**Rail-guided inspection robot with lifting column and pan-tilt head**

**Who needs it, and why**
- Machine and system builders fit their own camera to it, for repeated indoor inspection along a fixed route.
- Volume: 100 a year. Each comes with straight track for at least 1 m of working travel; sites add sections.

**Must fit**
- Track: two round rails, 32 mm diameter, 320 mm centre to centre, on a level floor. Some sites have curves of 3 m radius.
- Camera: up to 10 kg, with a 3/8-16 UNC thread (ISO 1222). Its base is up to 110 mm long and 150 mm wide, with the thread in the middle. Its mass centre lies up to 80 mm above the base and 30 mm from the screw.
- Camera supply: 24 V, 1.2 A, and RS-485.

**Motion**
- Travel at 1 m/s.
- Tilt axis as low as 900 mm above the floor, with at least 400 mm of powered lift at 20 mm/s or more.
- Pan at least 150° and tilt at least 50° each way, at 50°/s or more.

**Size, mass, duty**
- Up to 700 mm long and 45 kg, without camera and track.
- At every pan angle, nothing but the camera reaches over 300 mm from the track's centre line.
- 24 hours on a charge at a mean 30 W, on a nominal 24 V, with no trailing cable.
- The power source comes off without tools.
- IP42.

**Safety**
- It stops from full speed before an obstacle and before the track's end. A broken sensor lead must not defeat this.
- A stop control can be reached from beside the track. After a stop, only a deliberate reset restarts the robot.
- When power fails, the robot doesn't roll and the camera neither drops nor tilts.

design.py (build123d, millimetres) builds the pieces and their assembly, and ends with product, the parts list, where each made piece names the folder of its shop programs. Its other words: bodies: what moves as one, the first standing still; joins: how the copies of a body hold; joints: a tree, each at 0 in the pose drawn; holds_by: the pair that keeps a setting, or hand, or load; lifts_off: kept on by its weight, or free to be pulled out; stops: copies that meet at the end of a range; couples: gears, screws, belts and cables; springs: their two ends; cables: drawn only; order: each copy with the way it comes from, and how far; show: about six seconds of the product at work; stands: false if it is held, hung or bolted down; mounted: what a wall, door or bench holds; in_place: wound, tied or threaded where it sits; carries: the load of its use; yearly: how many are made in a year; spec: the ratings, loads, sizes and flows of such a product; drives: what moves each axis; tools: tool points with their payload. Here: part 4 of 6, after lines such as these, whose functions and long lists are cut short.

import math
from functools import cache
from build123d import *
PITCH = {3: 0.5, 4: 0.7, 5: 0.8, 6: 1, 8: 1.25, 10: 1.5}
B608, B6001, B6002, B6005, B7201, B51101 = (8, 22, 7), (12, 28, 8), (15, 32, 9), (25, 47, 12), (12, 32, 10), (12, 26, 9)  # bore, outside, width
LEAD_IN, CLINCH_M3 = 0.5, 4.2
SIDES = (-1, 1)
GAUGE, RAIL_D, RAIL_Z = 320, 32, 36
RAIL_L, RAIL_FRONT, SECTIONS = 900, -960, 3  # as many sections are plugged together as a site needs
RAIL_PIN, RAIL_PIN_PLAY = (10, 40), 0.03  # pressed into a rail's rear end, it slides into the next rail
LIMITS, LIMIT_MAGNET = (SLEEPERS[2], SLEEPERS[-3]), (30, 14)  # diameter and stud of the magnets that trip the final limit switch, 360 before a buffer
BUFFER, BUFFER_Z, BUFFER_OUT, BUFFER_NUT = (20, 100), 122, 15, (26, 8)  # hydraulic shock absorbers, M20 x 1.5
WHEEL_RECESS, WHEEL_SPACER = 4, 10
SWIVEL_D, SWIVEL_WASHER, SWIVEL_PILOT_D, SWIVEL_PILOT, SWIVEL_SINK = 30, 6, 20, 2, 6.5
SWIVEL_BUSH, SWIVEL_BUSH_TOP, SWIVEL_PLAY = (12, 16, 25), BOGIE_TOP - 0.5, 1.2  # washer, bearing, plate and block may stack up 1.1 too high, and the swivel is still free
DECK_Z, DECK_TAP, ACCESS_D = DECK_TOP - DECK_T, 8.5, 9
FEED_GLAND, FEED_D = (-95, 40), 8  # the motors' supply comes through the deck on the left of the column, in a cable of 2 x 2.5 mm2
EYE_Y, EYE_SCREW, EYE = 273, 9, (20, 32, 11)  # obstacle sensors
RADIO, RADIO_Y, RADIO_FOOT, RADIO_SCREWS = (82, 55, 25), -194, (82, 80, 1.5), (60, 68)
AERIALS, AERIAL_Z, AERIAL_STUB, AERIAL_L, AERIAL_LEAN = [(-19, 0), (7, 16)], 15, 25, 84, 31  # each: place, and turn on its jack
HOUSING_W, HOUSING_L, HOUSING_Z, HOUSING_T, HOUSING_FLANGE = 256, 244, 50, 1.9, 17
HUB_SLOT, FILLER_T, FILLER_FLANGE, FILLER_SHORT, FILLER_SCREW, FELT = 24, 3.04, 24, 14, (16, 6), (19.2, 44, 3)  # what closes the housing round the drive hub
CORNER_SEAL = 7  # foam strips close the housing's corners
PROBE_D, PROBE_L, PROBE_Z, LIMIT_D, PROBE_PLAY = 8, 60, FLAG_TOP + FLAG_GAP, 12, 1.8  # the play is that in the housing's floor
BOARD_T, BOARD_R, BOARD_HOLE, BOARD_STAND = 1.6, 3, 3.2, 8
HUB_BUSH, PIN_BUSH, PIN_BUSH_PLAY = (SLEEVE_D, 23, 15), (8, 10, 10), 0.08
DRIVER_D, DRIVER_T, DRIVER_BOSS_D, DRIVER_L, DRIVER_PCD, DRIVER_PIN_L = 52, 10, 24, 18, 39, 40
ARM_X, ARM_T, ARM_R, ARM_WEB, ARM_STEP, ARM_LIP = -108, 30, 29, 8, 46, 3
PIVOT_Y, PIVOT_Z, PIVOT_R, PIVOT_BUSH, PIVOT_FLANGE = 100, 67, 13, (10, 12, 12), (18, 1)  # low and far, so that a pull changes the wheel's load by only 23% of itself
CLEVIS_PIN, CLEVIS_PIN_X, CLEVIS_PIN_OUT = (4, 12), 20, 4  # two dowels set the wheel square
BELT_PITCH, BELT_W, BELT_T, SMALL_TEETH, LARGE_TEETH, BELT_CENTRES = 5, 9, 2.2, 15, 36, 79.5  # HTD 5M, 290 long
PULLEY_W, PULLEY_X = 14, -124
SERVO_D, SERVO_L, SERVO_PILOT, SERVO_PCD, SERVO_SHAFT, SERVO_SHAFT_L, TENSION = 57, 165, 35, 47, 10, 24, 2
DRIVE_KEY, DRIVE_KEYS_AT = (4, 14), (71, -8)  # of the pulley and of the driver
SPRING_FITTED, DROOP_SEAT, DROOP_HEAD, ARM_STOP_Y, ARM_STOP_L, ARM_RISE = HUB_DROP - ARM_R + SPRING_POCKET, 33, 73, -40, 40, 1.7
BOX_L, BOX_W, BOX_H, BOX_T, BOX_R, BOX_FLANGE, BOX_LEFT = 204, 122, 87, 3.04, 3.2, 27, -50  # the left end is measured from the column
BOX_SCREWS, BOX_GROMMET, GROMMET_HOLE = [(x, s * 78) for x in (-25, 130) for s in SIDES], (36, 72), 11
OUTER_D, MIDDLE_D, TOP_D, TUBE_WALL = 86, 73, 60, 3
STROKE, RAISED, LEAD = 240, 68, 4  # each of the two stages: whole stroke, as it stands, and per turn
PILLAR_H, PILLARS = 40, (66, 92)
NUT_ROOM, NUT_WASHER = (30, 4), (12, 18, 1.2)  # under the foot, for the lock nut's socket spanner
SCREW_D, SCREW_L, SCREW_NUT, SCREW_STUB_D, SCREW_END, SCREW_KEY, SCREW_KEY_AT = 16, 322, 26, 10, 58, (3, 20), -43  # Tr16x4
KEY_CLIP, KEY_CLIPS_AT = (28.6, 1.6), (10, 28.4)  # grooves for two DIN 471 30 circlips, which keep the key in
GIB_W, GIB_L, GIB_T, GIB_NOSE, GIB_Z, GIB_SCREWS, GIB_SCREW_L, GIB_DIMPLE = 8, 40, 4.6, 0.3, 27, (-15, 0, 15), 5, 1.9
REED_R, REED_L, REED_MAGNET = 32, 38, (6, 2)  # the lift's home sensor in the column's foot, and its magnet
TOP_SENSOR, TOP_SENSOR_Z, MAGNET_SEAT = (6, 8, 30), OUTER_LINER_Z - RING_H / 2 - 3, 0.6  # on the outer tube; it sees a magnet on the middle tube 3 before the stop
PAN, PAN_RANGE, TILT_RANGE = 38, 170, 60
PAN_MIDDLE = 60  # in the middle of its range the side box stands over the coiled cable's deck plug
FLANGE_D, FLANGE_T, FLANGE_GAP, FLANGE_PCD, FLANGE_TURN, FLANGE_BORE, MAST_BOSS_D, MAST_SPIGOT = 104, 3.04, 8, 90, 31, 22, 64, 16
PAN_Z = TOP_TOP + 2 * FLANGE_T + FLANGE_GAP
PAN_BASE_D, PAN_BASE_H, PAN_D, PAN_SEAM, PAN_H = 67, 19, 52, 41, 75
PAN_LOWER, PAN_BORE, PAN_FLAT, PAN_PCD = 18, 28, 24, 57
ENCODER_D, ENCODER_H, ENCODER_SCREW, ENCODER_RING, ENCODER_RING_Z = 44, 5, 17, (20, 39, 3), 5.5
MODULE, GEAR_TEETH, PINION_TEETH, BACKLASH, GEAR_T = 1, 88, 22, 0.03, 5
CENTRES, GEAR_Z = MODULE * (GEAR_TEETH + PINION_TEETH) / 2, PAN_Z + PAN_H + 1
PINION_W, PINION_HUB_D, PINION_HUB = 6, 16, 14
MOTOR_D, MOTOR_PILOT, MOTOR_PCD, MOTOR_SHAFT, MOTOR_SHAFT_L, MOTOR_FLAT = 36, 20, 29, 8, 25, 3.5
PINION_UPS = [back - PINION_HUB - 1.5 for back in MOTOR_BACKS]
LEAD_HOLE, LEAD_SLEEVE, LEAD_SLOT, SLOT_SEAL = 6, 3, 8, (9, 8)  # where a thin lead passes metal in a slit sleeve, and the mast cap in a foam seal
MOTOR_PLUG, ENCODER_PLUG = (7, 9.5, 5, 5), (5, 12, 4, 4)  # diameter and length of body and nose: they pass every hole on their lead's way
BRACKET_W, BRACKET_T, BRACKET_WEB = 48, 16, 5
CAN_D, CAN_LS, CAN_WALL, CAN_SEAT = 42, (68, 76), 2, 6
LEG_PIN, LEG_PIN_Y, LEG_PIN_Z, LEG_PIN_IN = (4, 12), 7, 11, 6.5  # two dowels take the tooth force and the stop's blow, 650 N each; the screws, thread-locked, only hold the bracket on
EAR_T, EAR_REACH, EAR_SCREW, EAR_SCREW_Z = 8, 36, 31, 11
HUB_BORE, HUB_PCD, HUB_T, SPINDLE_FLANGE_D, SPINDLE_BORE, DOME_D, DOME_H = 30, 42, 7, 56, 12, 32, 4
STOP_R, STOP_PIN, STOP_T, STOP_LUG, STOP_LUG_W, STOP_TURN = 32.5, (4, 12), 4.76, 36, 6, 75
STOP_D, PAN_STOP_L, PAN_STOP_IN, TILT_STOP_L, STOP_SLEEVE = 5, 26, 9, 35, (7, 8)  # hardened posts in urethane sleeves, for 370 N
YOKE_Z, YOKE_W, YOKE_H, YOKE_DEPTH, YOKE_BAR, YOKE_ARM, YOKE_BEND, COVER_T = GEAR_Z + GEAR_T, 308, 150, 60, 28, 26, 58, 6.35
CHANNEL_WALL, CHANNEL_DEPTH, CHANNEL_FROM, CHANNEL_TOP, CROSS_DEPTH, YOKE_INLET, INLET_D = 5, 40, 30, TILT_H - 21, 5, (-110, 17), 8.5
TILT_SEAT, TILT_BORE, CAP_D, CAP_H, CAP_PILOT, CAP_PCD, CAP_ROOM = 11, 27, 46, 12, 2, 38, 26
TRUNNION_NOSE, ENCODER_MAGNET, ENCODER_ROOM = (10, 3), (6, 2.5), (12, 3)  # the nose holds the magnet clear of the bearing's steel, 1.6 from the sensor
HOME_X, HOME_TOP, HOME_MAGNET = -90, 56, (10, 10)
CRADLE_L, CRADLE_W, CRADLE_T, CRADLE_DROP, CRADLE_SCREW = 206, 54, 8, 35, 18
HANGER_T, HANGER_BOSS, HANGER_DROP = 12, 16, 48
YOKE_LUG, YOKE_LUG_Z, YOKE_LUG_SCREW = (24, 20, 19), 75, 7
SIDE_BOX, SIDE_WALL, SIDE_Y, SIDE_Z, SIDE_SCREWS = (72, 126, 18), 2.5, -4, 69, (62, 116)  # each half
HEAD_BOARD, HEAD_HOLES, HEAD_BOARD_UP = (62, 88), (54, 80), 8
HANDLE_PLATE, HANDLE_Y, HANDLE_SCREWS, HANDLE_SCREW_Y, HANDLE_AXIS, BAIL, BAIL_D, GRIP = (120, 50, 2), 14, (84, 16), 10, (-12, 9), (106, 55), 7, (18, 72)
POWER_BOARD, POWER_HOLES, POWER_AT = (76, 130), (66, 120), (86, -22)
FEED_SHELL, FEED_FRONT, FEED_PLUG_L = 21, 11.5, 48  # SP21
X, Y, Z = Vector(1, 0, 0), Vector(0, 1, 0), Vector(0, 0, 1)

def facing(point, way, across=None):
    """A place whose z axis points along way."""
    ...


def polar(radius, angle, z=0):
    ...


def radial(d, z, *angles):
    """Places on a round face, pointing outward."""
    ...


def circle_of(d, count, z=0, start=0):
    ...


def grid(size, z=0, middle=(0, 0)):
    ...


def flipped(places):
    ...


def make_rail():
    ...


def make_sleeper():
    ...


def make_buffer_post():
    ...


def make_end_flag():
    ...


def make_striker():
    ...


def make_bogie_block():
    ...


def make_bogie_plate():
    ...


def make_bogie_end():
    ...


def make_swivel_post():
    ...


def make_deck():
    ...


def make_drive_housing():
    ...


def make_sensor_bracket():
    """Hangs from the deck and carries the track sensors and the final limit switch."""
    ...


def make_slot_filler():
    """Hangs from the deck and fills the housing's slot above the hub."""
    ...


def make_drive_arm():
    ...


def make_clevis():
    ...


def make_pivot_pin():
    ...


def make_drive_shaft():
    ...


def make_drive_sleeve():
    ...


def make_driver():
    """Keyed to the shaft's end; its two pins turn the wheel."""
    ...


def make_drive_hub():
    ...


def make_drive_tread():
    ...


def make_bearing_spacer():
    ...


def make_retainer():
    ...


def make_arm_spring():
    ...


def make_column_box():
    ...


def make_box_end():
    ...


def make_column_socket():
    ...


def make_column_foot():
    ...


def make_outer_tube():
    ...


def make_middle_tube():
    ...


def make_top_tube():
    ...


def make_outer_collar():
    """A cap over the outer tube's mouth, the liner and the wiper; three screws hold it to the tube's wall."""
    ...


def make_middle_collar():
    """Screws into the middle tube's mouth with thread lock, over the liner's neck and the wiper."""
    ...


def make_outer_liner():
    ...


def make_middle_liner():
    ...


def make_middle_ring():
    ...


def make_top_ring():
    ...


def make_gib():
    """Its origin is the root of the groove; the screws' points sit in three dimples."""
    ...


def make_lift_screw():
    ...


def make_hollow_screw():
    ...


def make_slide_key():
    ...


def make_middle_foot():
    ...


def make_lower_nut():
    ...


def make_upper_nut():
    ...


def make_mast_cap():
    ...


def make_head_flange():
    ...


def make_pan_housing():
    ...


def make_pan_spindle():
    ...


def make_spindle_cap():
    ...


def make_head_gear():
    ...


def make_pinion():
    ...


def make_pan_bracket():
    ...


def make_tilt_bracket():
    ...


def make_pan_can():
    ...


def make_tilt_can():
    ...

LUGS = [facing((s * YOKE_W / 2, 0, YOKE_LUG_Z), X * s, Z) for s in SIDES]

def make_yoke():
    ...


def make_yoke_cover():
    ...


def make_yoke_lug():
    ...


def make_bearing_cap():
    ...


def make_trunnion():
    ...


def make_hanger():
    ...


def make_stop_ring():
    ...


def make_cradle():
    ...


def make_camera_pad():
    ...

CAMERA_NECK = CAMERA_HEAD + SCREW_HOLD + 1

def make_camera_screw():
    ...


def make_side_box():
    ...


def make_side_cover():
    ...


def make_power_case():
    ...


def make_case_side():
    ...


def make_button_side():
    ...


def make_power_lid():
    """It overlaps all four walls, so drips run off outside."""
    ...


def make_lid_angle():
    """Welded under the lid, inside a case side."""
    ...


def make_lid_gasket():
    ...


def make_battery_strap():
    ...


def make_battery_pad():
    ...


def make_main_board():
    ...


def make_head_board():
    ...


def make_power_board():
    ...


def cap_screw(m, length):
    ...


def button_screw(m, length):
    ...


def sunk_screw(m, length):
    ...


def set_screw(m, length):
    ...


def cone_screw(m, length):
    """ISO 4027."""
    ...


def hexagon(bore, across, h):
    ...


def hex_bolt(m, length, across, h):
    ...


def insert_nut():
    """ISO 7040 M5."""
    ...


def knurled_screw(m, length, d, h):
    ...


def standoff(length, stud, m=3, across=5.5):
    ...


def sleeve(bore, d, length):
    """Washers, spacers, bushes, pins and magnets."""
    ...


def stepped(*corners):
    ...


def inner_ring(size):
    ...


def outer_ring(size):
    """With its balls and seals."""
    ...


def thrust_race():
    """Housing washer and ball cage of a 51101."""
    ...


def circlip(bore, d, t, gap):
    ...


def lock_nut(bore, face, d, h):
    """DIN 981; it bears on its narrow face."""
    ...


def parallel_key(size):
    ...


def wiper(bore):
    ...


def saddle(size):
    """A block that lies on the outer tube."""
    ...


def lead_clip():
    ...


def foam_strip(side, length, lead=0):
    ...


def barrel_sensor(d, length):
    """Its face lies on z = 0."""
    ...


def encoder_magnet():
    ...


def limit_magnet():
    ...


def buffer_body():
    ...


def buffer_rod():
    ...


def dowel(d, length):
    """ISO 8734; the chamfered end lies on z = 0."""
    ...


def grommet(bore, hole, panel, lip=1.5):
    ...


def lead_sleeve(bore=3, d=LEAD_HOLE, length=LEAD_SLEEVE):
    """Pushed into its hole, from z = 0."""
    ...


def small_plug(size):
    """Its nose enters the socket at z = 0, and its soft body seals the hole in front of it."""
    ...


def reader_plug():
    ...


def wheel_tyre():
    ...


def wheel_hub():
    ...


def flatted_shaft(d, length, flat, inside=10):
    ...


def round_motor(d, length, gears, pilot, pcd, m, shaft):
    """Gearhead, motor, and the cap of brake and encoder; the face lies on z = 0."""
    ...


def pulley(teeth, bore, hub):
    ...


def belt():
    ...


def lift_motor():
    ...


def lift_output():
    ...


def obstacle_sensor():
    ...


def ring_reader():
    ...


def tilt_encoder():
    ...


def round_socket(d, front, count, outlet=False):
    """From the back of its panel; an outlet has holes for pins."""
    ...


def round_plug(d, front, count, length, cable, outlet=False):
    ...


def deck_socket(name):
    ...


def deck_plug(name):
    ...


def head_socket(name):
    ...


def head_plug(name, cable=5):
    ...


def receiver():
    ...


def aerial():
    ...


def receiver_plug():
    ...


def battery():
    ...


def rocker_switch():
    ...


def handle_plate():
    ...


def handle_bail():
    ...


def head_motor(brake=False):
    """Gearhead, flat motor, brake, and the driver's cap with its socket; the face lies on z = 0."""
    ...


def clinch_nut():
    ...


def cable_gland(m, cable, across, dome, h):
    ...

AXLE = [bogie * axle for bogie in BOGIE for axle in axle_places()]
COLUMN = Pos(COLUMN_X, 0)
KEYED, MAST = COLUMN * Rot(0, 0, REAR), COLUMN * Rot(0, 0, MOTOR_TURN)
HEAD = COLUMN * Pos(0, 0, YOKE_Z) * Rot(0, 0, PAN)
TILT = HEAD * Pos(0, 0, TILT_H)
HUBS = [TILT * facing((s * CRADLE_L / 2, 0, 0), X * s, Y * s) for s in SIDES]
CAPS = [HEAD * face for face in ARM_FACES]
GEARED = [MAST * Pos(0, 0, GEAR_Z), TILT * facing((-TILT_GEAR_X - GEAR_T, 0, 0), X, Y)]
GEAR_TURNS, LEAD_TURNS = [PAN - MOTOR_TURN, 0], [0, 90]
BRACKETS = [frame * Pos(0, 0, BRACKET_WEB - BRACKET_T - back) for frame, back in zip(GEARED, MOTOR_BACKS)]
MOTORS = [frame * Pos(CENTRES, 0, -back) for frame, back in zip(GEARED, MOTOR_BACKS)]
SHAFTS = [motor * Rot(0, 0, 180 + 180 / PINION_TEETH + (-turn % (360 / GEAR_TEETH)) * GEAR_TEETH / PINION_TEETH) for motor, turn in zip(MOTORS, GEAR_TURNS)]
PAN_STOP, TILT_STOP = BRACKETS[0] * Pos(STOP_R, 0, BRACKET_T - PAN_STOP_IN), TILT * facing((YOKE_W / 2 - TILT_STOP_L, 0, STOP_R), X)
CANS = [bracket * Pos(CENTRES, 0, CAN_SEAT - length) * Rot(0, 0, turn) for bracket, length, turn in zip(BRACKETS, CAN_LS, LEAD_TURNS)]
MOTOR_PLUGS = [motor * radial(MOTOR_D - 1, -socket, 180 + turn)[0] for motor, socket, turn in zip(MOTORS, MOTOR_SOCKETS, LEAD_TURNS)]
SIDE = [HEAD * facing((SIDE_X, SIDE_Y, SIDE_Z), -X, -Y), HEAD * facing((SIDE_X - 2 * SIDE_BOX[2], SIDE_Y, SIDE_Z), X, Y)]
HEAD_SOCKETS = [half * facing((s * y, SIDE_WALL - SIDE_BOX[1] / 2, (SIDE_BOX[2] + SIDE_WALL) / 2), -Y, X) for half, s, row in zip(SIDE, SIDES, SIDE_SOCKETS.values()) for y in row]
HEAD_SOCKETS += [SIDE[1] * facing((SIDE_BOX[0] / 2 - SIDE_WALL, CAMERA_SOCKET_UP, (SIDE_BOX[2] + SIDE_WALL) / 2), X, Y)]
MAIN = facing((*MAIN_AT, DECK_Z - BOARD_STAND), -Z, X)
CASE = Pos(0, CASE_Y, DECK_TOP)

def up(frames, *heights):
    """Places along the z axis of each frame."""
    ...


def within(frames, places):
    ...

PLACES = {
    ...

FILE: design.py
    "Spindle cap": up(HEAD, YOKE_BAR + HUB_T),
    "Pan gear": up(HEAD, -GEAR_T),
    "Pan stop pin": flipped([HEAD * Pos(polar(STOP_R, -PAN_MIDDLE))]),
    "Pan bearing inner ring": up(MAST, PAN_Z + PAN_LOWER, PAN_Z + PAN_H - B6005[2]),
    "Pan lock nut": flipped(up(MAST, PAN_Z + PAN_LOWER)),
    "Pan encoder ring": up(MAST, PAN_Z + ENCODER_RING_Z),
    "Home sensor, thread lock": [HEAD * Pos(HOME_X, 0, HOME_TOP)],
    "Tilt bearing outer ring": up(CAPS, -TILT_SEAT),
    "Bearing cap": CAPS,
    "Bearing cap screw": within(CAPS, circle_of(CAP_PCD, 4, CAP_H - 4, 45)),
    "Tilt encoder plug": within(CAPS[1], radial(CAP_ROOM, 4, 0)),
    "Cap plug": within(CAPS[0], radial(CAP_D, 4, 0)),
    "Tilt encoder": CAPS[1:],
    "Tilt stop": [TILT_STOP],
    "Tilt stop sleeve": flipped(up(TILT_STOP, STOP_SLEEVE[1] + 0.5)),
    "Tilt bracket": BRACKETS[1:],
    "Tilt bracket screw": within(BRACKETS[1], [facing((YOKE_DEPTH / 2 + EAR_T, s * EAR_SCREW, EAR_SCREW_Z), X) for s in SIDES]),
    "Tilt motor": [MOTORS[1] * Rot(0, 0, LEAD_TURNS[1])],
    "Tilt motor screw": within(MOTORS[1], circle_of(MOTOR_PCD, 4, BRACKET_WEB, 45)),
    "Tilt motor can": CANS[1:],
    "Tilt motor plug": MOTOR_PLUGS[1:],
    "Tilt can screw": [BRACKETS[1] * facing((CENTRES + BRACKET_W / 2, 0, CAN_SEAT / 2), X)],
    "Yoke lug": within(HEAD, LUGS),
    "Lug screw": within(HEAD * LUGS[1], [Pos(s * YOKE_LUG_SCREW, 0, YOKE_LUG[2]) for s in SIDES]),
    "Side box": SIDE[:1],
    "Side box screw": within(HEAD * LUGS[0], [Pos(s * YOKE_LUG_SCREW, 0, YOKE_LUG[2] + SIDE_WALL) for s in SIDES]),
    "Head board standoff": within(SIDE[0], grid(HEAD_HOLES, 0, (0, HEAD_BOARD_UP))),
    "Head board": [SIDE[0] * Pos(0, HEAD_BOARD_UP, BOARD_STAND)],
    "Head board screw": within(SIDE[0], grid(HEAD_HOLES, BOARD_STAND + BOARD_T, (0, HEAD_BOARD_UP))),
    "Side cover": SIDE[1:],
    "Side cover screw": within(SIDE[1], flipped(grid(SIDE_SCREWS))),
    "Head socket, deck": [HEAD_SOCKETS[0]],
    "Head socket, tilt": [HEAD_SOCKETS[1]],
    "Head socket, pan": [HEAD_SOCKETS[2]],
    "Head socket, sensors": [HEAD_SOCKETS[3]],
    "Head socket, camera": [HEAD_SOCKETS[4]],
    "Head socket nut": up(HEAD_SOCKETS, SIDE_WALL),
    "Head plug, deck": [HEAD_SOCKETS[0]],
    "Head plug, tilt": [HEAD_SOCKETS[1]],
    "Head plug, pan": [HEAD_SOCKETS[2]],
    "Head plug, sensors": [HEAD_SOCKETS[3]],
    # tilt rotor
    "Tilt motor shaft": SHAFTS[1:],
    "Tilt pinion": up(SHAFTS[1], PINION_UPS[1]),
    "Tilt pinion screw, thread lock": within(SHAFTS[1], radial(2 * MOTOR_FLAT + 10, PINION_UPS[1] + PINION_HUB / 2, 0)),
    # cradle
    "Cradle": up(TILT, -CRADLE_DROP),
    "Camera pad": up(TILT, -CRADLE_DROP),
    "Camera screw": up(TILT, -CAMERA_NECK - CRADLE_DROP - CRADLE_T),  # without a camera it is parked in the cradle's thread
    "Home magnet": [TILT * Pos(HOME_X, 0, -CRADLE_DROP - CRADLE_T)],
    "Hanger": HUBS,
    "Hanger screw": within(HUBS, [Pos(s * CRADLE_SCREW, -CRADLE_DROP - CRADLE_T / 2, HANGER_T) for s in SIDES]),
    "Trunnion": HUBS,
    "Trunnion screw, thread lock": within(HUBS, flipped(circle_of(HUB_PCD, 4, -HUB_T, 45))),
    "Tilt gear": GEARED[1:],
    "Stop ring": up(HUBS[1], HANGER_BOSS),
    "Tilt bearing inner ring": up(CAPS, -TILT_SEAT),
    "Encoder magnet": up(CAPS[1], B6002[2] + TRUNNION_NOSE[1] - TILT_SEAT - 2.1),
}


def placed(name, piece):
    return [place * piece for place in PLACES[name]]


if __name__ == "__main__":
    assembly = Compound(children=[
        *placed("Rail", make_rail()),  # Rail
        *placed("Rail pin", dowel(*RAIL_PIN)),  # Rail pin
        *placed("Sleeper", make_sleeper()),  # Sleeper
        *placed("Rail screw", cap_screw(6, 25)),  # Rail screw
        *placed("Buffer post", make_buffer_post()),  # Buffer post
        *placed("Buffer post screw", cap_screw(6, 30)),  # Buffer post screw
        *placed("Track buffer", buffer_body()),  # Track buffer
        *placed("Buffer rod", buffer_rod()),  # Buffer rod
        *placed("Buffer nut", hexagon(BUFFER[0], *BUFFER_NUT)),  # Buffer nut
        *placed("Limit magnet", limit_magnet()),  # Limit magnet
        *placed("Track flag", hex_bolt(8, 25, 13, 5.3)),  # Track flag
        *placed("Track flag nut", hexagon(8, 13, 6.8)),  # Track flag nut
        *placed("End flag", make_end_flag()),  # End flag
        *placed("End flag screw", button_screw(5, 10)),  # End flag screw
        *placed("Deck", make_deck()),  # Deck
        *placed("Swivel post", make_swivel_post()),  # Swivel post
        *placed("Swivel post screw, thread lock", button_screw(10, 20)),  # Swivel post screw, thread lock
        *placed("Thrust washer", sleeve(12.2, SWIVEL_D + 1, SWIVEL_WASHER)),  # Thrust washer
        *placed("Thrust bearing shaft washer", sleeve(*B51101[:2], 2.7)),  # Thrust bearing shaft washer
        *placed("Swivel end washer", sleeve(6.4, 18, 1.6)),  # Swivel end washer
        *placed("Swivel end screw, thread lock", cap_screw(6, 12)),  # Swivel end screw, thread lock
        *placed("Obstacle sensor", obstacle_sensor()),  # Obstacle sensor
        *placed("Obstacle sensor screw", sunk_screw(4, 20)),  # Obstacle sensor screw
        *placed("Deck socket, head", deck_socket("head")),  # Deck socket, head
        *placed("Deck socket, receiver", deck_socket("receiver")),  # Deck socket, receiver
        *placed("Deck socket, battery", deck_socket("battery")),  # Deck socket, battery
        *placed("Deck socket, lift", deck_socket("lift")),  # Deck socket, lift
        *placed("Deck socket nut", hexagon(16, 18, 2)),  # Deck socket nut
        *placed("Deck plug, head", deck_plug("head")),  # Deck plug, head
        *placed("Deck plug, receiver", deck_plug("receiver")),  # Deck plug, receiver
        *placed("Deck plug, battery", deck_plug("battery")),  # Deck plug, battery
        *placed("Deck plug, lift", deck_plug("lift")),  # Deck plug, lift
        *placed("Feed gland", cable_gland(16, FEED_D, 19, 21.3, 25)),  # Feed gland
        *placed("Main board", make_main_board()),  # Main board
        *placed("Main board standoff", standoff(BOARD_STAND, 6)),  # Main board standoff
        *placed("Main board screw", button_screw(3, 6)),  # Main board screw
        *placed("Drive housing", make_drive_housing()),  # Drive housing
        *placed("Drive housing screw", cap_screw(4, 8)),  # Drive housing screw
        *placed("Corner seal", foam_strip(CORNER_SEAL, DECK_Z - HOUSING_Z - HOUSING_T)),  # Corner seal
        *placed("Slot filler", make_slot_filler()),  # Slot filler
        *placed("Slot filler screw", cap_screw(4, 10)),  # Slot filler screw
        *placed("Striker", make_striker()),  # Striker
        *placed("Striker screw", cap_screw(5, 60)),  # Striker screw
        *placed("Sensor bracket", make_sensor_bracket()),  # Sensor bracket
        *placed("Sensor bracket screw", cap_screw(4, 10)),  # Sensor bracket screw
        *placed("Track sensor", barrel_sensor(PROBE_D, PROBE_L)),  # Track sensor
        *placed("Track sensor nut", hexagon(8, 13, 4)),  # Track sensor nut
        *placed("Final limit switch", barrel_sensor(LIMIT_D, PROBE_L)),  # Final limit switch
        *placed("Limit switch nut", hexagon(LIMIT_D, 17, 4)),  # Limit switch nut
        *placed("Clevis", make_clevis()),  # Clevis
        *placed("Clevis pin", dowel(*CLEVIS_PIN)),  # Clevis pin
        *placed("Clevis screw", cap_screw(5, 20)),  # Clevis screw
        *placed("Pivot pin", make_pivot_pin()),  # Pivot pin
        *placed("Pivot clip", circlip(8, 16, 1, 6.6)),  # Pivot clip
        *placed("Arm spring", make_arm_spring()),  # Arm spring
        *placed("Arm stop", standoff(ARM_STOP_L, 8, 4, 7)),  # Arm stop
        *placed("Droop bolt, thread lock", cap_screw(6, 80)),  # Droop bolt, thread lock
        *placed("Pillar", sleeve(6.4, 12, PILLAR_H)),  # Pillar
        *placed("Column foot", make_column_foot()),  # Column foot
        *placed("Column foot screw", cap_screw(6, 60)),  # Column foot screw
        *placed("Lift bearing outer ring", outer_ring(B7201)),  # Lift bearing outer ring
        *placed("Lift bearing retainer", make_retainer()),  # Lift bearing retainer
        *placed("Lift retainer screw", sunk_screw(3, 10)),  # Lift retainer screw
        *placed("Lift motor", lift_motor()),  # Lift motor
        *placed("Lift motor screw", cap_screw(4, 40)),  # Lift motor screw
        *placed("Lift home sensor, thread lock", barrel_sensor(8, REED_L)),  # Lift home sensor, thread lock
        *placed("Lift top sensor", saddle(TOP_SENSOR)),  # Lift top sensor
        *placed("Lead clip", lead_clip()),  # Lead clip
        *placed("Column box", make_column_box()),  # Column box
        *placed("Box end", make_box_end()),  # Box end
        *placed("Box grommet", grommet(7, GROMMET_HOLE, BOX_T, 1)),  # Box grommet
        *placed("Sensor grommet", grommet(3, GROMMET_HOLE, BOX_T, 1)),  # Sensor grommet
        *placed("Column box screw", button_screw(4, 12)),  # Column box screw
        *placed("Column socket", make_column_socket()),  # Column socket
        *placed("Socket screw", cap_screw(3, 10)),  # Socket screw
        *placed("Socket clamp screw", cap_screw(4, 20)),  # Socket clamp screw
        *placed("Outer tube", make_outer_tube()),  # Outer tube
        *placed("Outer tube screw", sunk_screw(4, 10)),  # Outer tube screw
        *placed("Grease plug washer", sleeve(3.2, 7, 0.5)),  # Grease plug washer
        *placed("Grease plug", cap_screw(3, 3)),  # Grease plug
        *placed("Outer gib", make_gib()),  # Outer gib
        *placed("Outer gib screw, thread lock", cone_screw(4, GIB_SCREW_L)),  # Outer gib screw, thread lock
        *placed("Outer liner", make_outer_liner()),  # Outer liner
        *placed("Outer wiper", wiper(MIDDLE_D)),  # Outer wiper
        *placed("Outer collar", make_outer_collar()),  # Outer collar
        *placed("Outer collar screw", button_screw(3, 6)),  # Outer collar screw
        *placed("Receiver", receiver()),  # Receiver
        *placed("Receiver screw, thread lock", button_screw(3, 8)),  # Receiver screw, thread lock
        *placed("Aerial", aerial()),  # Aerial
        *placed("Receiver plug", receiver_plug()),  # Receiver plug
        *placed("Power case", make_power_case()),  # Power case
        *placed("Case side", make_case_side()),  # Case side
        *placed("Button side", make_button_side()),  # Button side
        *placed("Case clinch nut", clinch_nut()),  # Case clinch nut
        *placed("Power board standoff", sleeve(3, CLINCH_M3, BOARD_STAND)),  # Power board standoff
        *placed("Strap stud", sleeve(0, 4, 10)),  # Strap stud
        *placed("Power board", make_power_board()),  # Power board
        *placed("Power board screw", button_screw(3, 6)),  # Power board screw
        *placed("Battery pad", make_battery_pad()),  # Battery pad
        *placed("Battery", battery()),  # Battery
        *placed("Battery strap", make_battery_strap()),  # Battery strap
        *placed("Strap nut", hexagon(4, 7, 3.2)),  # Strap nut
        *placed("Stop button", stepped((0, -42), (20, -42), (20, -14), (22, -14), (22, 0), (29, 0), (29, 8), (20, 8), (20, 16), (40, 18), (40, 26, 3), (0, 28))),  # Stop button
        *placed("Stop button nut", hexagon(22, 26, 4)),  # Stop button nut
        *placed("Reset button", stepped((0, -20), (10, -20), (10, -11), (12, -11), (12, 0), (14, 0), (14, 1.5), (9, 1.5), (9, 3, 0.5), (0, 3))),  # Reset button
        *placed("Reset button nut", hexagon(12, 14, 2)),  # Reset button nut
        *placed("Main switch", rocker_switch()),  # Main switch
        *placed("Charging socket", stepped((0, -13), (6.5, -13), (6.5, -8), (8, -8), (8, 0), (10, 0), (10, 2), (5.6, 2), (5.6, -7), (0, -7))),  # Charging socket
        *placed("Charging socket nut", hexagon(8, 13, 4)),  # Charging socket nut
        *placed("Cable gland", cable_gland(12, 6.5, 15, 16.7, 22)),  # Cable gland
        *placed("Gland nut", hexagon(12, 15, 2.8)),  # Gland nut
        *placed("Feed socket", round_socket(FEED_SHELL, FEED_FRONT, 2, outlet=True)),  # Feed socket
        *placed("Feed socket nut", hexagon(FEED_SHELL, 24, 3)),  # Feed socket nut
        *placed("Feed plug", round_plug(FEED_SHELL, FEED_FRONT, 2, FEED_PLUG_L, FEED_D, outlet=True)),  # Feed plug
        *placed("Power lid", make_power_lid()),  # Power lid
        *placed("Lid angle", make_lid_angle()),  # Lid angle
        *placed("Lid gasket", make_lid_gasket()),  # Lid gasket
        *placed("Lid clinch nut", clinch_nut()),  # Lid clinch nut
        *placed("Lid screw, thread lock", button_screw(3, 6)),  # Lid screw, thread lock
        *placed("Handle plate", handle_plate()),  # Handle plate
        *placed("Handle screw", button_screw(5, 10)),  # Handle screw
        *placed("Handle nut", insert_nut()),  # Handle nut
        *placed("Thumb screw", knurled_screw(5, 12, 15, 7)),  # Thumb screw
        *placed("Handle bail", handle_bail()),  # Handle bail
        *placed("Handle grip", stepped((BAIL_D, 0), (GRIP[0], 0, 2), (GRIP[0], GRIP[1], 2), (BAIL_D, GRIP[1]))),  # Handle grip
        *placed("Bogie block", make_bogie_block()),  # Bogie block
        *placed("Swivel bush", sleeve(*SWIVEL_BUSH)),  # Swivel bush
        *placed("Bogie plate", make_bogie_plate()),  # Bogie plate
        *placed("Bogie plate screw", sunk_screw(5, 12)),  # Bogie plate screw
        *placed("Bogie end", make_bogie_end()),  # Bogie end
        *placed("Bogie end screw", button_screw(4, 8)),  # Bogie end screw
        *placed("Thrust bearing race", thrust_race()),  # Thrust bearing race
        *placed("Axle spacer", sleeve(8.1, 12, WHEEL_SPACER)),  # Axle spacer
        *placed("Wheel bearing inner ring", inner_ring(B608)),  # Wheel bearing inner ring
        *placed("Wheel spacer", sleeve(8.1, 12, WHEEL_SPACER)),  # Wheel spacer
        *placed("Axle washer", sleeve(8.1, 12, WHEEL_RECESS)),  # Axle washer
        *placed("Axle bolt, thread lock", hex_bolt(8, 50, 13, 5.3)),  # Axle bolt, thread lock
        *placed("Wheel tyre", wheel_tyre()),  # Wheel tyre
        *placed("Wheel hub", wheel_hub()),  # Wheel hub
        *placed("Wheel bearing outer ring", outer_ring(B608)),  # Wheel bearing outer ring
        *placed("Drive arm", make_drive_arm()),  # Drive arm
        *placed("Pivot bush", stepped((PIVOT_BUSH[0], 1), (PIVOT_FLANGE[0], 1), (PIVOT_FLANGE[0], 0), (PIVOT_BUSH[1], 0), (PIVOT_BUSH[1], 1 - PIVOT_BUSH[2], 0.3), (PIVOT_BUSH[0], 1 - PIVOT_BUSH[2]))),  # Pivot bush
        *placed("Drive bearing outer ring", outer_ring(B6001)),  # Drive bearing outer ring
        *placed("Bearing spacer", make_bearing_spacer()),  # Bearing spacer
        *placed("Drive bearing retainer", make_retainer()),  # Drive bearing retainer
        *placed("Drive retainer screw", sunk_screw(3, 10)),  # Drive retainer screw
        *placed("Travel motor", round_motor(SERVO_D, SERVO_L, 42, SERVO_PILOT, SERVO_PCD, 4, SERVO_SHAFT)),  # Travel motor
        *placed("Travel motor screw, thread lock", button_screw(4, 16)),  # Travel motor screw, thread lock
        *placed("Drive belt", belt()),  # Drive belt
        *placed("Travel motor shaft", flatted_shaft(SERVO_SHAFT, SERVO_SHAFT_L, SERVO_SHAFT / 2 - 1)),  # Travel motor shaft
        *placed("Motor pulley", pulley(SMALL_TEETH, SERVO_SHAFT, 0)),  # Motor pulley
        *placed("Drive shaft", make_drive_shaft()),  # Drive shaft
        *placed("Drive bearing inner ring", inner_ring(B6001)),  # Drive bearing inner ring
        *placed("Shaft spacer", sleeve(12.1, 16, ARM_T - ARM_LIP - 2 * B6001[2])),  # Shaft spacer
        *placed("Drive key", parallel_key(DRIVE_KEY)),  # Drive key
        *placed("Wheel pulley", pulley(LARGE_TEETH, B6001[0], ARM_X + ARM_LIP - PULLEY_X - PULLEY_W)),  # Wheel pulley
        *placed("Drive sleeve", make_drive_sleeve()),  # Drive sleeve
        *placed("Driver", make_driver()),  # Driver
        *placed("Driver pin", dowel(PIN_BUSH[0], DRIVER_PIN_L)),  # Driver pin
        *placed("Drive hub", make_drive_hub()),  # Drive hub
        *placed("Hub bush", sleeve(*HUB_BUSH)),  # Hub bush
        *placed("Pin bush", sleeve(PIN_BUSH[0] + PIN_BUSH_PLAY, *PIN_BUSH[1:])),  # Pin bush
        *placed("Drive tread", make_drive_tread()),  # Drive tread
        *placed("Hub felt ring", sleeve(*FELT)),  # Hub felt ring
        *placed("Drive end washer", sleeve(4.3, 20, 1.5)),  # Drive end washer
        *placed("Drive end screw, thread lock", cap_screw(4, 12)),  # Drive end screw, thread lock
        *placed("Lift screw", make_lift_screw()),  # Lift screw
        *placed("Lift bearing inner ring", inner_ring(B7201)),  # Lift bearing inner ring
        *placed("Lift support washer", sleeve(NUT_WASHER[0] + 0.1, *NUT_WASHER[1:])),  # Lift support washer
        *placed("Lift lock nut, thread lock", lock_nut(12, 17, 22, 4)),  # Lift lock nut, thread lock
        *placed("Lift key", parallel_key(SCREW_KEY)),  # Lift key
        *placed("Lift motor output", lift_output()),  # Lift motor output
        *placed("Middle foot", make_middle_foot()),  # Middle foot
        *placed("Lower nut", make_lower_nut()),  # Lower nut
        *placed("Lower nut screw, thread lock", sunk_screw(4, 12)),  # Lower nut screw, thread lock
        *placed("Lift home magnet", sleeve(0, *REED_MAGNET)),  # Lift home magnet
        *placed("Stage bearing outer ring", outer_ring(B6005)),  # Stage bearing outer ring
        *placed("Stage bearing circlip", circlip(42, 49.5, 1.75, 9)),  # Stage bearing circlip
        *placed("Middle tube", make_middle_tube()),  # Middle tube
        *placed("Middle ring", make_middle_ring()),  # Middle ring
        *placed("Middle ring screw", cap_screw(3, 8)),  # Middle ring screw
        *placed("Lift top magnet", sleeve(0, *REED_MAGNET)),  # Lift top magnet
        *placed("Middle gib", make_gib()),  # Middle gib
        *placed("Middle gib screw, thread lock", cone_screw(4, GIB_SCREW_L)),  # Middle gib screw, thread lock
        *placed("Middle liner", make_middle_liner()),  # Middle liner
        *placed("Middle wiper", wiper(TOP_D)),  # Middle wiper
        *placed("Middle collar", make_middle_collar()),  # Middle collar
        *placed("Hollow screw", make_hollow_screw()),  # Hollow screw
        *placed("Slide key", make_slide_key()),  # Slide key
        *placed("Key circlip", circlip(KEY_CLIP[0], 35.6, 1.5, 4)),  # Key circlip
        *placed("Stage bearing inner ring", inner_ring(B6005)),  # Stage bearing inner ring
        *placed("Hollow screw circlip", circlip(23.9, 29.9, 1.2, 4)),  # Hollow screw circlip
        *placed("Top tube", make_top_tube()),  # Top tube
        *placed("Top ring", make_top_ring()),  # Top ring
        *placed("Top ring screw", cap_screw(3, 3)),  # Top ring screw
        *placed("Upper nut", make_upper_nut()),  # Upper nut
        *placed("Upper nut screw", sunk_screw(3, 10)),  # Upper nut screw
        *placed("Mast cap", make_mast_cap()),  # Mast cap
        *placed("Mast cap screw", sunk_screw(3, 10)),  # Mast cap screw
        *placed("Slot seal", foam_strip(*SLOT_SEAL, 3)),  # Slot seal
        *placed("Flange spacer", hexagon(6, 10, FLANGE_GAP)),  # Flange spacer
        *placed("Head flange", make_head_flange()),  # Head flange
        *placed("Flange bolt", button_screw(6, 20)),  # Flange bolt
        *placed("Flange nut", hexagon(6, 10, 5.2)),  # Flange nut
        *placed("Pan housing", make_pan_housing()),  # Pan housing
        *placed("Pan housing screw", sunk_screw(3, 10)),  # Pan housing screw
        *placed("Pan bearing outer ring", outer_ring(B6005)),  # Pan bearing outer ring
        *placed("Pan encoder reader", ring_reader()),  # Pan encoder reader
        *placed("Pan encoder screw", sunk_screw(3, 8)),  # Pan encoder screw
        *placed("Pan encoder plug", reader_plug()),  # Pan encoder plug
        *placed("Pan bracket", make_pan_bracket()),  # Pan bracket
        *placed("Pan bracket pin", dowel(*LEG_PIN)),  # Pan bracket pin
        *placed("Pan bracket screw", sunk_screw(4, 16)),  # Pan bracket screw
        *placed("Pan stop", dowel(STOP_D, PAN_STOP_L)),  # Pan stop
        *placed("Pan stop sleeve", sleeve(STOP_D - 0.06, *STOP_SLEEVE)),  # Pan stop sleeve
        *placed("Pan motor", head_motor()),  # Pan motor
        *placed("Pan motor screw", sunk_screw(3, 10)),  # Pan motor screw
        *placed("Pan motor can", make_pan_can()),  # Pan motor can
        *placed("Pan motor plug", small_plug(MOTOR_PLUG)),  # Pan motor plug
        *placed("Pan can screw", set_screw(3, 3)),  # Pan can screw
        *placed("Pan motor shaft", flatted_shaft(MOTOR_SHAFT, MOTOR_SHAFT_L, MOTOR_FLAT)),  # Pan motor shaft
        *placed("Pan pinion", make_pinion()),  # Pan pinion
        *placed("Pan pinion screw, thread lock", set_screw(4, 5)),  # Pan pinion screw, thread lock
        *placed("Yoke", make_yoke()),  # Yoke
        *placed("Yoke cover", make_yoke_cover()),  # Yoke cover
        *placed("Yoke bolt", button_screw(6, 60)),  # Yoke bolt
        *placed("Yoke cover screw", button_screw(3, 10)),  # Yoke cover screw
        *placed("Yoke lead sleeve", lead_sleeve()),  # Yoke lead sleeve
        *placed("Yoke inlet sleeve", lead_sleeve(6.5, INLET_D)),  # Yoke inlet sleeve
        *placed("Pan spindle", make_pan_spindle()),  # Pan spindle
        *placed("Spindle screw, thread lock", sunk_screw(4, 40)),  # Spindle screw, thread lock
        *placed("Spindle cap", make_spindle_cap()),  # Spindle cap
        *placed("Pan gear", make_head_gear()),  # Pan gear
        *placed("Pan stop pin", dowel(*STOP_PIN)),  # Pan stop pin
        *placed("Pan bearing inner ring", inner_ring(B6005)),  # Pan bearing inner ring
        *placed("Pan lock nut", lock_nut(25, 32, 38, 7)),  # Pan lock nut
        *placed("Pan encoder ring", sleeve(*ENCODER_RING)),  # Pan encoder ring
        *placed("Home sensor, thread lock", barrel_sensor(PROBE_D, PROBE_L)),  # Home sensor, thread lock
        *placed("Tilt bearing outer ring", outer_ring(B6002)),  # Tilt bearing outer ring
        *placed("Bearing cap", make_bearing_cap()),  # Bearing cap
        *placed("Bearing cap screw", sunk_screw(3, 12)),  # Bearing cap screw
        *placed("Tilt encoder plug", small_plug(ENCODER_PLUG)),  # Tilt encoder plug
        *placed("Cap plug", lead_sleeve(0, ENCODER_PLUG[0])),  # Cap plug
        *placed("Tilt encoder", tilt_encoder()),  # Tilt encoder
        *placed("Tilt stop", dowel(STOP_D, TILT_STOP_L)),  # Tilt stop
        *placed("Tilt stop sleeve", sleeve(STOP_D - 0.06, *STOP_SLEEVE)),  # Tilt stop sleeve
        *placed("Tilt bracket", make_tilt_bracket()),  # Tilt bracket
        *placed("Tilt bracket screw", cap_screw(4, 16)),  # Tilt bracket screw
        *placed("Tilt motor", head_motor(brake=True)),  # Tilt motor
        *placed("Tilt motor screw", sunk_screw(3, 10)),  # Tilt motor screw
        *placed("Tilt motor can", make_tilt_can()),  # Tilt motor can
        *placed("Tilt motor plug", small_plug(MOTOR_PLUG)),  # Tilt motor plug
        *placed("Tilt can screw", set_screw(3, 3)),  # Tilt can screw
        *placed("Yoke lug", make_yoke_lug()),  # Yoke lug
        *placed("Lug screw", sunk_screw(4, 25)),  # Lug screw
        *placed("Side box", make_side_box()),  # Side box
        *placed("Side box screw", button_screw(4, 30)),  # Side box screw
        *placed("Head board standoff", sleeve(3, CLINCH_M3, BOARD_STAND)),  # Head board standoff
        *placed("Head board", make_head_board()),  # Head board
        *placed("Head board screw", button_screw(3, 6)),  # Head board screw
        *placed("Side cover", make_side_cover()),  # Side cover
        *placed("Side cover screw", sunk_screw(3, 25)),  # Side cover screw
        *placed("Head socket, deck", head_socket("deck")),  # Head socket, deck
        *placed("Head socket, tilt", head_socket("tilt")),  # Head socket, tilt
        *placed("Head socket, pan", head_socket("pan")),  # Head socket, pan
        *placed("Head socket, sensors", head_socket("sensors")),  # Head socket, sensors
        *placed("Head socket, camera", head_socket("camera")),  # Head socket, camera
        *placed("Head socket nut", hexagon(12, 14, 2)),  # Head socket nut
        *placed("Head plug, deck", head_plug("deck", 6)),  # Head plug, deck
        *placed("Head plug, tilt", head_plug("tilt")),  # Head plug, tilt
        *placed("Head plug, pan", head_plug("pan")),  # Head plug, pan
        *placed("Head plug, sensors", head_plug("sensors", 6.5)),  # Head plug, sensors
        *placed("Tilt motor shaft", flatted_shaft(MOTOR_SHAFT, MOTOR_SHAFT_L, MOTOR_FLAT)),  # Tilt motor shaft
        *placed("Tilt pinion", make_pinion()),  # Tilt pinion
        *placed("Tilt pinion screw, thread lock", set_screw(4, 5)),  # Tilt pinion screw, thread lock
        *placed("Cradle", make_cradle()),  # Cradle
        *placed("Camera pad", make_camera_pad()),  # Camera pad
        *placed("Camera screw", make_camera_screw()),  # Camera screw
        *placed("Home magnet", sleeve(0, *HOME_MAGNET)),  # Home magnet
        *placed("Hanger", make_hanger()),  # Hanger
        *placed("Hanger screw", sunk_screw(4, 20)),  # Hanger screw
        *placed("Trunnion", make_trunnion()),  # Trunnion
        *placed("Trunnion screw, thread lock", sunk_screw(4, 30)),  # Trunnion screw, thread lock
        *placed("Tilt gear", make_head_gear()),  # Tilt gear
        *placed("Stop ring", make_stop_ring()),  # Stop ring
        *placed("Tilt bearing inner ring", inner_ring(B6002)),  # Tilt bearing inner ring
        *placed("Encoder magnet", encoder_magnet()),  # Encoder magnet
    ])


# ================================================================ the product
AL, AL_TUBE, AL_SHEET, STEEL, SHEET = "aluminium 6061-T6", "aluminium 6063-T6", "aluminium 5052-H32", "mild steel S235", "steel DC01"
STAINLESS, TURNED_STAINLESS, BRONZE, BRASS, ACETAL = "stainless steel 304", "stainless steel 303", "phosphor bronze", "brass C360", "acetal (POM)"
GEAR_STEEL = "alloy steel 42CrMo4"  # bought quenched and tempered, 300 HB
BLACK, DECK_BLACK, CASE_BLACK, GREY, SILVER, BRIGHT = "#202228 anodised", "#2b2e35 paint", "#25252a paint", "#aeb5be anodised", "#bfc4ca paint", "aluminium"
SKATE_WHEEL = "skate wheel 76 x 32, urethane 90A on an aluminium hub, for 608 bearings"
TRAVEL_MOTOR = "brushless servo gear motor 57 mm, 24 V 100 W 3000 rpm, planetary gearbox 5:1, 1.5 N m, with encoder, driver with safe torque off, and 0.2 N m spring brake"
LIFT_MOTOR = "worm gear motor 24 V 90 W, gearbox 15:1, 200 rpm, 2.7 N m, hollow shaft 10, with encoder and suppressor"
PAN_MOTOR = "flat brushless gear motor, 24 V 20 W, 32 x 17 on a low-backlash planetary gearbox 36 x 39, 89:1, 45 rpm, 2 N m, with built-in driver and tacho output"
TILT_MOTOR = PAN_MOTOR + ", 0.06 N m spring brake 26 x 14"
PAN_ENCODER = "absolute magnetic ring encoder 39, bore 20, 16 bit, PWM, 5 V"
STOP_TUBE = "urethane tube 5 x 7, 95A, cut 8 long"
SHOCK_ABSORBER = "hydraulic shock absorber M20x1.5, stroke 50, 60 J a stroke, for 60 kg, with return spring and cap"
MOTOR_LEAD_PLUG = "moulded keyed push-in plug 7 mm, 6 contacts, 3 A a contact"
GIB_SCREW = "cone point set screw ISO 4027 M4 x 5, stainless"
CHEST_HANDLE = "folding chest handle 120 x 50 with grip"


def made(folder, material, finish, **more):
    return {"folder": folder, "material": material, "finish": finish, **more}


def bought(name, material, finish, grams, threads=None):
    springy = {"flexible": True} if any(word in name for word in ("circlip", "grommet", "felt")) else {}
    return {"bought": name, "material": material, "finish": finish, "grams": grams, **({"threads": threads} if threads else {}), **springy}


def screw(standard):
    """Standard parts; the screws are stainless."""
    return {"bought": standard, "finish": "stainless steel"}


def hardened_pin(d, length):
    return bought(f"hardened dowel pin {d} m6 x {length}, steel, ISO 8734", "hardened steel, 60 HRC", "ground steel", round(0.00617 * d ** 2 * length, 1))


def thread(d, pitch, start, end, male=True, at=(0, 0)):
    return [{"male": male, "d": d, "pitch": pitch, "from": [*at, start], "to": [*at, end]}]


def face_threads(m, pcd):
    return [t for p in circle_of(pcd, 4, start=45) for t in thread(m, PITCH[m], 0, -10, False, tuple(p.position)[:2])]


def every(*names):
    return [f"{name}-{k + 1}" for name in names for k in range(len(PLACES[name]))]


def share(k, parts, *names):
    """The k-th of so many equal shares of each piece's copies."""
    return [copy for name in names for n in [len(PLACES[name]) // parts] for copy in every(name)[k * n:(k + 1) * n]]


def point(frame, *xyz):
    return [round(c, 3) for c in (frame * Pos(*xyz)).position]


def way(frame, sign=1):
    return [round(sign * c, 6) for c in Plane(frame).z_dir]

def place_of(copy):
    name, _, k = copy.rpartition("-")
    return PLACES[name][int(k) - 1]


def rail_under(x, y):
    return f"Rail-{2 * int((y - RAIL_FRONT) // RAIL_L) + (1 if x < 0 else 2)}"


def hinge(name, on, moves, frame, sign=1, **more):
    return {"name": name, "type": "hinge", "on": on, "moves": moves, "at": point(frame, 0, 0, 0), "axis": way(frame, sign), **more}


def pairs(first, second, how):
    """Joins each copy of the first to its share of the second's copies."""
    a, b = every(first), every(second)
    return [[copy, b[k * len(b) // len(a)], how] for k, copy in enumerate(a)]


def put(copies, direction, travel=80):
    return [{"put": every(copies) if isinstance(copies, str) and copies in PLACES else [copies] if isinstance(copies, str) else copies, "from": list(direction), "travel": travel}]


def fit(copies, sign=1, travel=None):
    """Each copy comes along its own axis, a screw by its length; those that come the same way share a step."""
    copies, steps = every(copies) if isinstance(copies, str) else copies, {}
    standard = PIECES[copies[0].rpartition("-")[0]].get("bought", "")
    length = int(standard.rpartition("x")[2]) + 2 if standard.startswith("ISO") and "x" in standard else 30
    for copy in copies:
        steps.setdefault(tuple(way(place_of(copy), sign)), []).append(copy)
    return [{"put": names, "from": list(direction), "travel": travel or length} for direction, names in steps.items()]


def first(*copies):
    return [{"put": list(copies)}]


def from_the_side(name, rise):
    """Each copy comes in toward the column, then along its axis."""
    outward = [(place.position - COLUMN.position) for place in PLACES[name]]
    return [{"put": [copy], "path": [[0, 0, rise], [round(2 * v.X, 1), round(2 * v.Y, 1), 0]]} for copy, v in zip(every(name), outward)]


def bearing(name, k, direction, travel=40):
    return put([f"{name} inner ring-{k}", f"{name} outer ring-{k}"], direction, travel)


def group(name, *steps):
    return [{"group": name, "steps": sum(steps, [])}]


def wheel_steps(k):
    out, back = way(AXLE[k]), way(AXLE[k], -1)
    return group(f"wheel {k + 1}", first(f"Wheel hub-{k + 1}", f"Wheel tyre-{k + 1}"), bearing("Wheel bearing", 2 * k + 1, back), put(f"Wheel spacer-{k + 1}", out, 40), bearing("Wheel bearing", 2 * k + 2, out))


def bogie_steps(k):
    def mine(name):
        return share(k, 4, name)

    wheels = [step for w in range(4 * k, 4 * k + 4) for step in put(f"@wheel {w + 1}", way(AXLE[w]), 50)]
    return group(f"bogie {k + 1}", first(*mine("Bogie block")), fit(mine("Swivel bush")), fit(mine("Bogie plate")), fit(mine("Bogie plate screw")), put(mine("Bogie end")[:1], -Y, 20), put(mine("Bogie end")[1:], Y, 20),
                 fit(mine("Bogie end screw")), fit(mine("Axle spacer")), wheels, fit(mine("Axle washer")), fit(mine("Axle bolt, thread lock")))


def motor_steps(name, frame):
    return put([f"{name} motor-1", f"{name} motor shaft-1"], way(frame, -1), 45) + fit(f"{name} motor screw") + fit(f"{name} pinion") + fit(f"{name} pinion screw, thread lock")


def lead(d, *runs, finish="black rubber"):
    """A cable through runs of (body, points); its way at each point is that from the one before to the one after."""
    spots = [(body, Vector(*p)) for body, points in runs for p in points]
    ways = [(spots[min(k + 1, len(spots) - 1)][1] - spots[max(k - 1, 0)][1]).normalized() for k in range(len(spots))]
    return {"d": d, "finish": finish, "through": [[body, [round(c, 2) for c in p], [round(c, 3) for c in w]] for (body, p), w in zip(spots, ways)]}


def on(frame, *points):
    return [point(frame, *p) for p in points]


def plugged(socket, *heights):
    return [point(socket, 0, 0, z) for z in heights]


def header(board, at, *heights, pole=0):
    """Points over a header on a board."""
    return on(board, *[(at[0] + 1.3 * pole, at[1] + 1.3 * pole, z) for z in heights])


COIL_TOP, COIL_BOTTOM, COIL_R, COIL_TURNS = Vector(-130, -126, 569), Vector(-72, -106, 319), 9.5, 39
COIL = on(facing(COIL_TOP, COIL_BOTTOM - COIL_TOP, None), *[tuple(polar(COIL_R, 90 * k, (COIL_BOTTOM - COIL_TOP).length * k / (4 * COIL_TURNS))) for k in range(4 * COIL_TURNS + 1)])
THIRD = len(COIL) // 3
HEAD_PCB, POWER_PCB = SIDE[0] * Pos(0, HEAD_BOARD_UP, BOARD_STAND + BOARD_T), CASE * Pos(*POWER_AT, BOARD_STAND + BOARD_T)
MAIN_PCB, POLES = MAIN * Pos(0, 0, BOARD_T), ((-1, "red rubber"), (1, "black rubber"))
LIFT_SPEED = 200 / 60 * LEAD  # each stage, at the motor's 200 rpm
PAN_ENDS, DRIVE_RAIL = [PAN_MIDDLE - PAN + s * PAN_RANGE for s in SIDES], rail_under(-GAUGE / 2, 0)
DECK_SOCKET_NAMES, DECK_PLUG_NAMES, HEAD_SOCKET_NAMES, HEAD_PLUG_NAMES = ([name for name in PLACES if name.startswith(f"{kind}, ")] for kind in ("Deck socket", "Deck plug", "Head socket", "Head plug"))

PIECES = {
    # track
    "Rail": made("rail", AL, BLACK),
    "Rail pin": hardened_pin(*RAIL_PIN),
    "Sleeper": made("sleeper", AL, BLACK),
    "Rail screw": screw("ISO4762 M6x25"),
    "Buffer post": made("buffer_post", AL, BLACK),
    "Buffer post screw": screw("ISO4762 M6x30"),
    "Track buffer": bought(SHOCK_ABSORBER, "steel", "blackened steel", 170, thread(BUFFER[0], 1.5, 0, -BUFFER[1])),
    "Buffer rod": bought(SHOCK_ABSORBER, "steel", "chrome", 30),
    "Buffer nut": bought("hex lock nut M20x1.5, 26 across flats, 8 high", STEEL, "blackened steel", 17, thread(BUFFER[0], 1.5, 0, BUFFER_NUT[1], False)),
    "Limit magnet": bought("cased switching magnet 30 x 16, stud M8 x 14", "ferrite", "black plastic", 45, thread(8, 1.25, 0, -LIMIT_MAGNET[1])),
    "Track flag": {"bought": "ISO4017 M8x25", "finish": "zinc steel"},
    "Track flag nut": {"bought": "ISO4032 M8", "finish": "zinc steel"},
    "End flag": made("end_flag", SHEET, CASE_BLACK),
    "End flag screw": screw("ISO7380 M5x10"),
    # chassis
    "Deck": made("deck", AL, DECK_BLACK),
    "Swivel post": made("swivel_post", "steel C45", "blackened steel"),
    "Swivel post screw, thread lock": screw("ISO7380 M10x20"),
    "Thrust washer": bought("heavy washer 12.2 x 31 x 6, stainless", STAINLESS, "stainless steel", 30),
    "Thrust bearing shaft washer": bought("thrust ball bearing 12 x 26 x 9, open, greased", "bearing steel 100Cr6", "steel", 8),
    "Swivel end washer": bought("large washer ISO 7093 M6", STAINLESS, "stainless steel", 3),
    "Swivel end screw, thread lock": screw("ISO4762 M6x12"),
    "Obstacle sensor": bought("time-of-flight area sensor 20 x 32 x 11, 8 x 8 zones over 60 x 60 degrees, 2 m, 24 V NPN, normally closed", "PBT-GF30", "black plastic", 15, [t for s in SIDES for t in thread(4, 0.7, 0, EYE[2], False, (0, s * EYE_SCREW))]),
    "Obstacle sensor screw": screw("ISO10642 M4x20"),
    "Deck socket, head": bought("GX16 panel socket, 6 pins, 5 A a pin", "zinc", "nickel", 12, thread(16, 1, 0, 11.5)),
    "Deck socket, receiver": bought("GX16 panel socket, 4 pins, 5 A a pin", "zinc", "nickel", 12, thread(16, 1, 0, 11.5)),
    "Deck socket, battery": bought("GX16 panel socket, 5 pins, 5 A a pin", "zinc", "nickel", 12, thread(16, 1, 0, 11.5)),
    "Deck socket, lift": bought("GX16 panel socket, 10 pins, 4 A a pin", "zinc", "nickel", 12, thread(16, 1, 0, 11.5)),
    "Deck socket nut": bought("panel nut M16x1", BRASS, "nickel", 1.5, thread(16, 1, 0, 2, False)),
    "Deck plug, head": bought("GX16 keyed cable plug, 6 pins, 5 A a pin", "zinc", "nickel", 24, thread(16, 1, 5.5, 11.7, False)),
    "Deck plug, receiver": bought("GX16 keyed cable plug, 4 pins, 5 A a pin", "zinc", "nickel", 24, thread(16, 1, 5.5, 11.7, False)),
    "Deck plug, battery": bought("GX16 keyed cable plug, 5 pins, 5 A a pin", "zinc", "nickel", 24, thread(16, 1, 5.5, 11.7, False)),
    "Deck plug, lift": bought("GX16 keyed cable plug, 10 pins, 4 A a pin", "zinc", "nickel", 24, thread(16, 1, 5.5, 11.7, False)),
    "Feed gland": {"bought": "GLAND M16", "finish": "black plastic"},
    "Main board": made("main_board", "FR4", "green"),
    "Main board standoff": bought("brass standoff M3 x 8, male and female", BRASS, "brass", 2, thread(3, 0.5, 0, -6) + thread(3, 0.5, BOARD_STAND, BOARD_STAND - 6, False)),
    "Main board screw": screw("ISO7380 M3x6"),
    "Drive housing": made("drive_housing", AL_SHEET, DECK_BLACK),
    "Drive housing screw": screw("ISO4762 M4x8"),
    "Corner seal": bought("self-adhesive EPDM foam strip 7 x 7, cut 108 long", "foam", "black foam", 0.7),
    "Slot filler": made("slot_filler", AL_SHEET, DECK_BLACK),
    "Slot filler screw": screw("ISO4762 M4x10"),
    "Striker": made("striker", AL, BLACK),
    "Striker screw": screw("ISO4762 M5x60"),
    "Sensor bracket": made("sensor_bracket", AL_SHEET, BRIGHT),
    "Sensor bracket screw": screw("ISO4762 M4x10"),
    "Track sensor": bought("inductive proximity sensor M8x1, 24 V NPN, normally closed, 4 mm", BRASS, "nickel", 18, thread(8, 1, 0, -PROBE_L)),
    "Track sensor nut": screw("ISO4035 M8x1"),
    "Final limit switch": bought("reed switch M12x1, 60 long, 1 NC 24 V 1 A", BRASS, "nickel", 30, thread(LIMIT_D, 1, 0, -PROBE_L)),
    "Limit switch nut": bought("sensor nut M12x1, 17 across flats, 4 high", BRASS, "nickel", 4, thread(LIMIT_D, 1, 0, 4, False)),
    "Clevis": made("clevis", AL, BLACK),
    "Clevis pin": hardened_pin(*CLEVIS_PIN),
    "Clevis screw": screw("ISO4762 M5x20"),
    "Pivot pin": made("pivot_pin", TURNED_STAINLESS, "stainless steel"),
    "Pivot clip": screw("DIN6799 8"),
    "Arm spring": made("arm_spring", "spring steel", "blackened steel"),
    "Arm stop": bought("steel standoff M4 x 40, male and female", STEEL, "zinc steel", 13, thread(4, 0.7, 0, -8)),
    "Droop bolt, thread lock": screw("ISO4762 M6x80"),
    "Pillar": bought("aluminium spacer 6.4 x 12 x 40", AL, "aluminium", 9),
    "Column foot": made("column_foot", AL, BRIGHT),
    "Column foot screw": screw("ISO4762 M6x60"),
    "Lift bearing outer ring": bought("angular contact ball bearing 7201, 12 x 32 x 10", "bearing steel 100Cr6", "steel", 26),
    "Lift bearing retainer": made("retainer", STAINLESS, "stainless steel"),
    "Lift retainer screw": screw("ISO10642 M3x10"),
    "Lift motor": bought(LIFT_MOTOR, "steel", "zinc steel", 1050),
    "Lift motor screw": screw("ISO4762 M4x40"),
    "Lift home sensor, thread lock": bought("reed sensor M8x1, 38 long, 24 V 0.5 A", BRASS, "nickel", 11, thread(8, 1, 0, -REED_L)),
    "Lift top sensor": bought("reed cylinder switch 6 x 8 x 30 with adhesive saddle, 24 V 0.5 A", "PA6", "black plastic", 4),
    "Lead clip": bought("self-adhesive cable clip 10 x 10, for a 3 lead", "PA6", "grey plastic", 0.4),
    "Column box": made("column_box", AL_SHEET, SILVER),
    "Box end": made("box_end", AL_SHEET, SILVER),
    "Box grommet": bought("rubber grommet, bore 7, for an 11 hole in 3 sheet", "rubber", "black rubber", 0.7),
    "Sensor grommet": bought("rubber grommet, bore 3, for an 11 hole in 3 sheet", "rubber", "black rubber", 0.8),
    "Column box screw": screw("ISO7380 M4x12"),
    "Column socket": made("column_socket", AL, BRIGHT),
    "Socket screw": screw("ISO4762 M3x10"),
    "Socket clamp screw": screw("ISO4762 M4x20"),
    "Outer tube": made("outer_tube", AL_TUBE, GREY),
    "Outer tube screw": screw("ISO10642 M4x10"),
    "Grease plug washer": {"bought": "NYLON M3", "finish": "white plastic"},
    "Grease plug": screw("ISO4762 M3x3"),
    "Outer gib": made("gib", ACETAL, "white plastic"),
    "Outer gib screw, thread lock": bought(GIB_SCREW, STAINLESS, "stainless steel", 0.3, thread(4, 0.7, 0, 1.8 - GIB_SCREW_L)),
    "Outer liner": made("outer_liner", ACETAL, "white plastic"),
    "Outer wiper": bought("felt wiper ring 73 x 76.5 x 2.6", "felt", "grey felt", 0.4),
    "Outer collar": made("outer_collar", AL, BRIGHT),
    "Outer collar screw": screw("ISO7380 M3x6"),
    "Receiver": bought("radio modem 2.4 GHz, RS-485, 12 V 3 W, two SMA jacks", AL, "black paint", 170, [{"male": True, "d": 6.35, "pitch": 0.706, "from": [-RADIO[0] / 2, y, AERIAL_Z], "to": [-RADIO[0] / 2 - 6, y, AERIAL_Z]} for y, _ in AERIALS]),
    "Receiver screw, thread lock": screw("ISO7380 M3x8"),
    "Aerial": bought("rod aerial 2.4 GHz, SMA", "TPE", "black plastic", 10, thread(6.35, 0.706, 0, 6.5, False)),
    "Receiver plug": bought("D-sub plug, 9 pins, with hood", "zinc", "dark grey plastic", 18),
    "Power case": made("power_case", SHEET, CASE_BLACK),
    "Case side": made("case_side", SHEET, CASE_BLACK),
    "Button side": made("button_side", SHEET, CASE_BLACK),
    "Case clinch nut": screw("CLINCH M3"),
    "Power board standoff": screw("STANDOFF M3x8"),
    "Strap stud": screw("STUD M4x10"),
    "Power board": made("power_board", "FR4", "green"),
    "Power board screw": screw("ISO7380 M3x6"),
    "Battery pad": made("battery_pad", "foam", "black foam"),
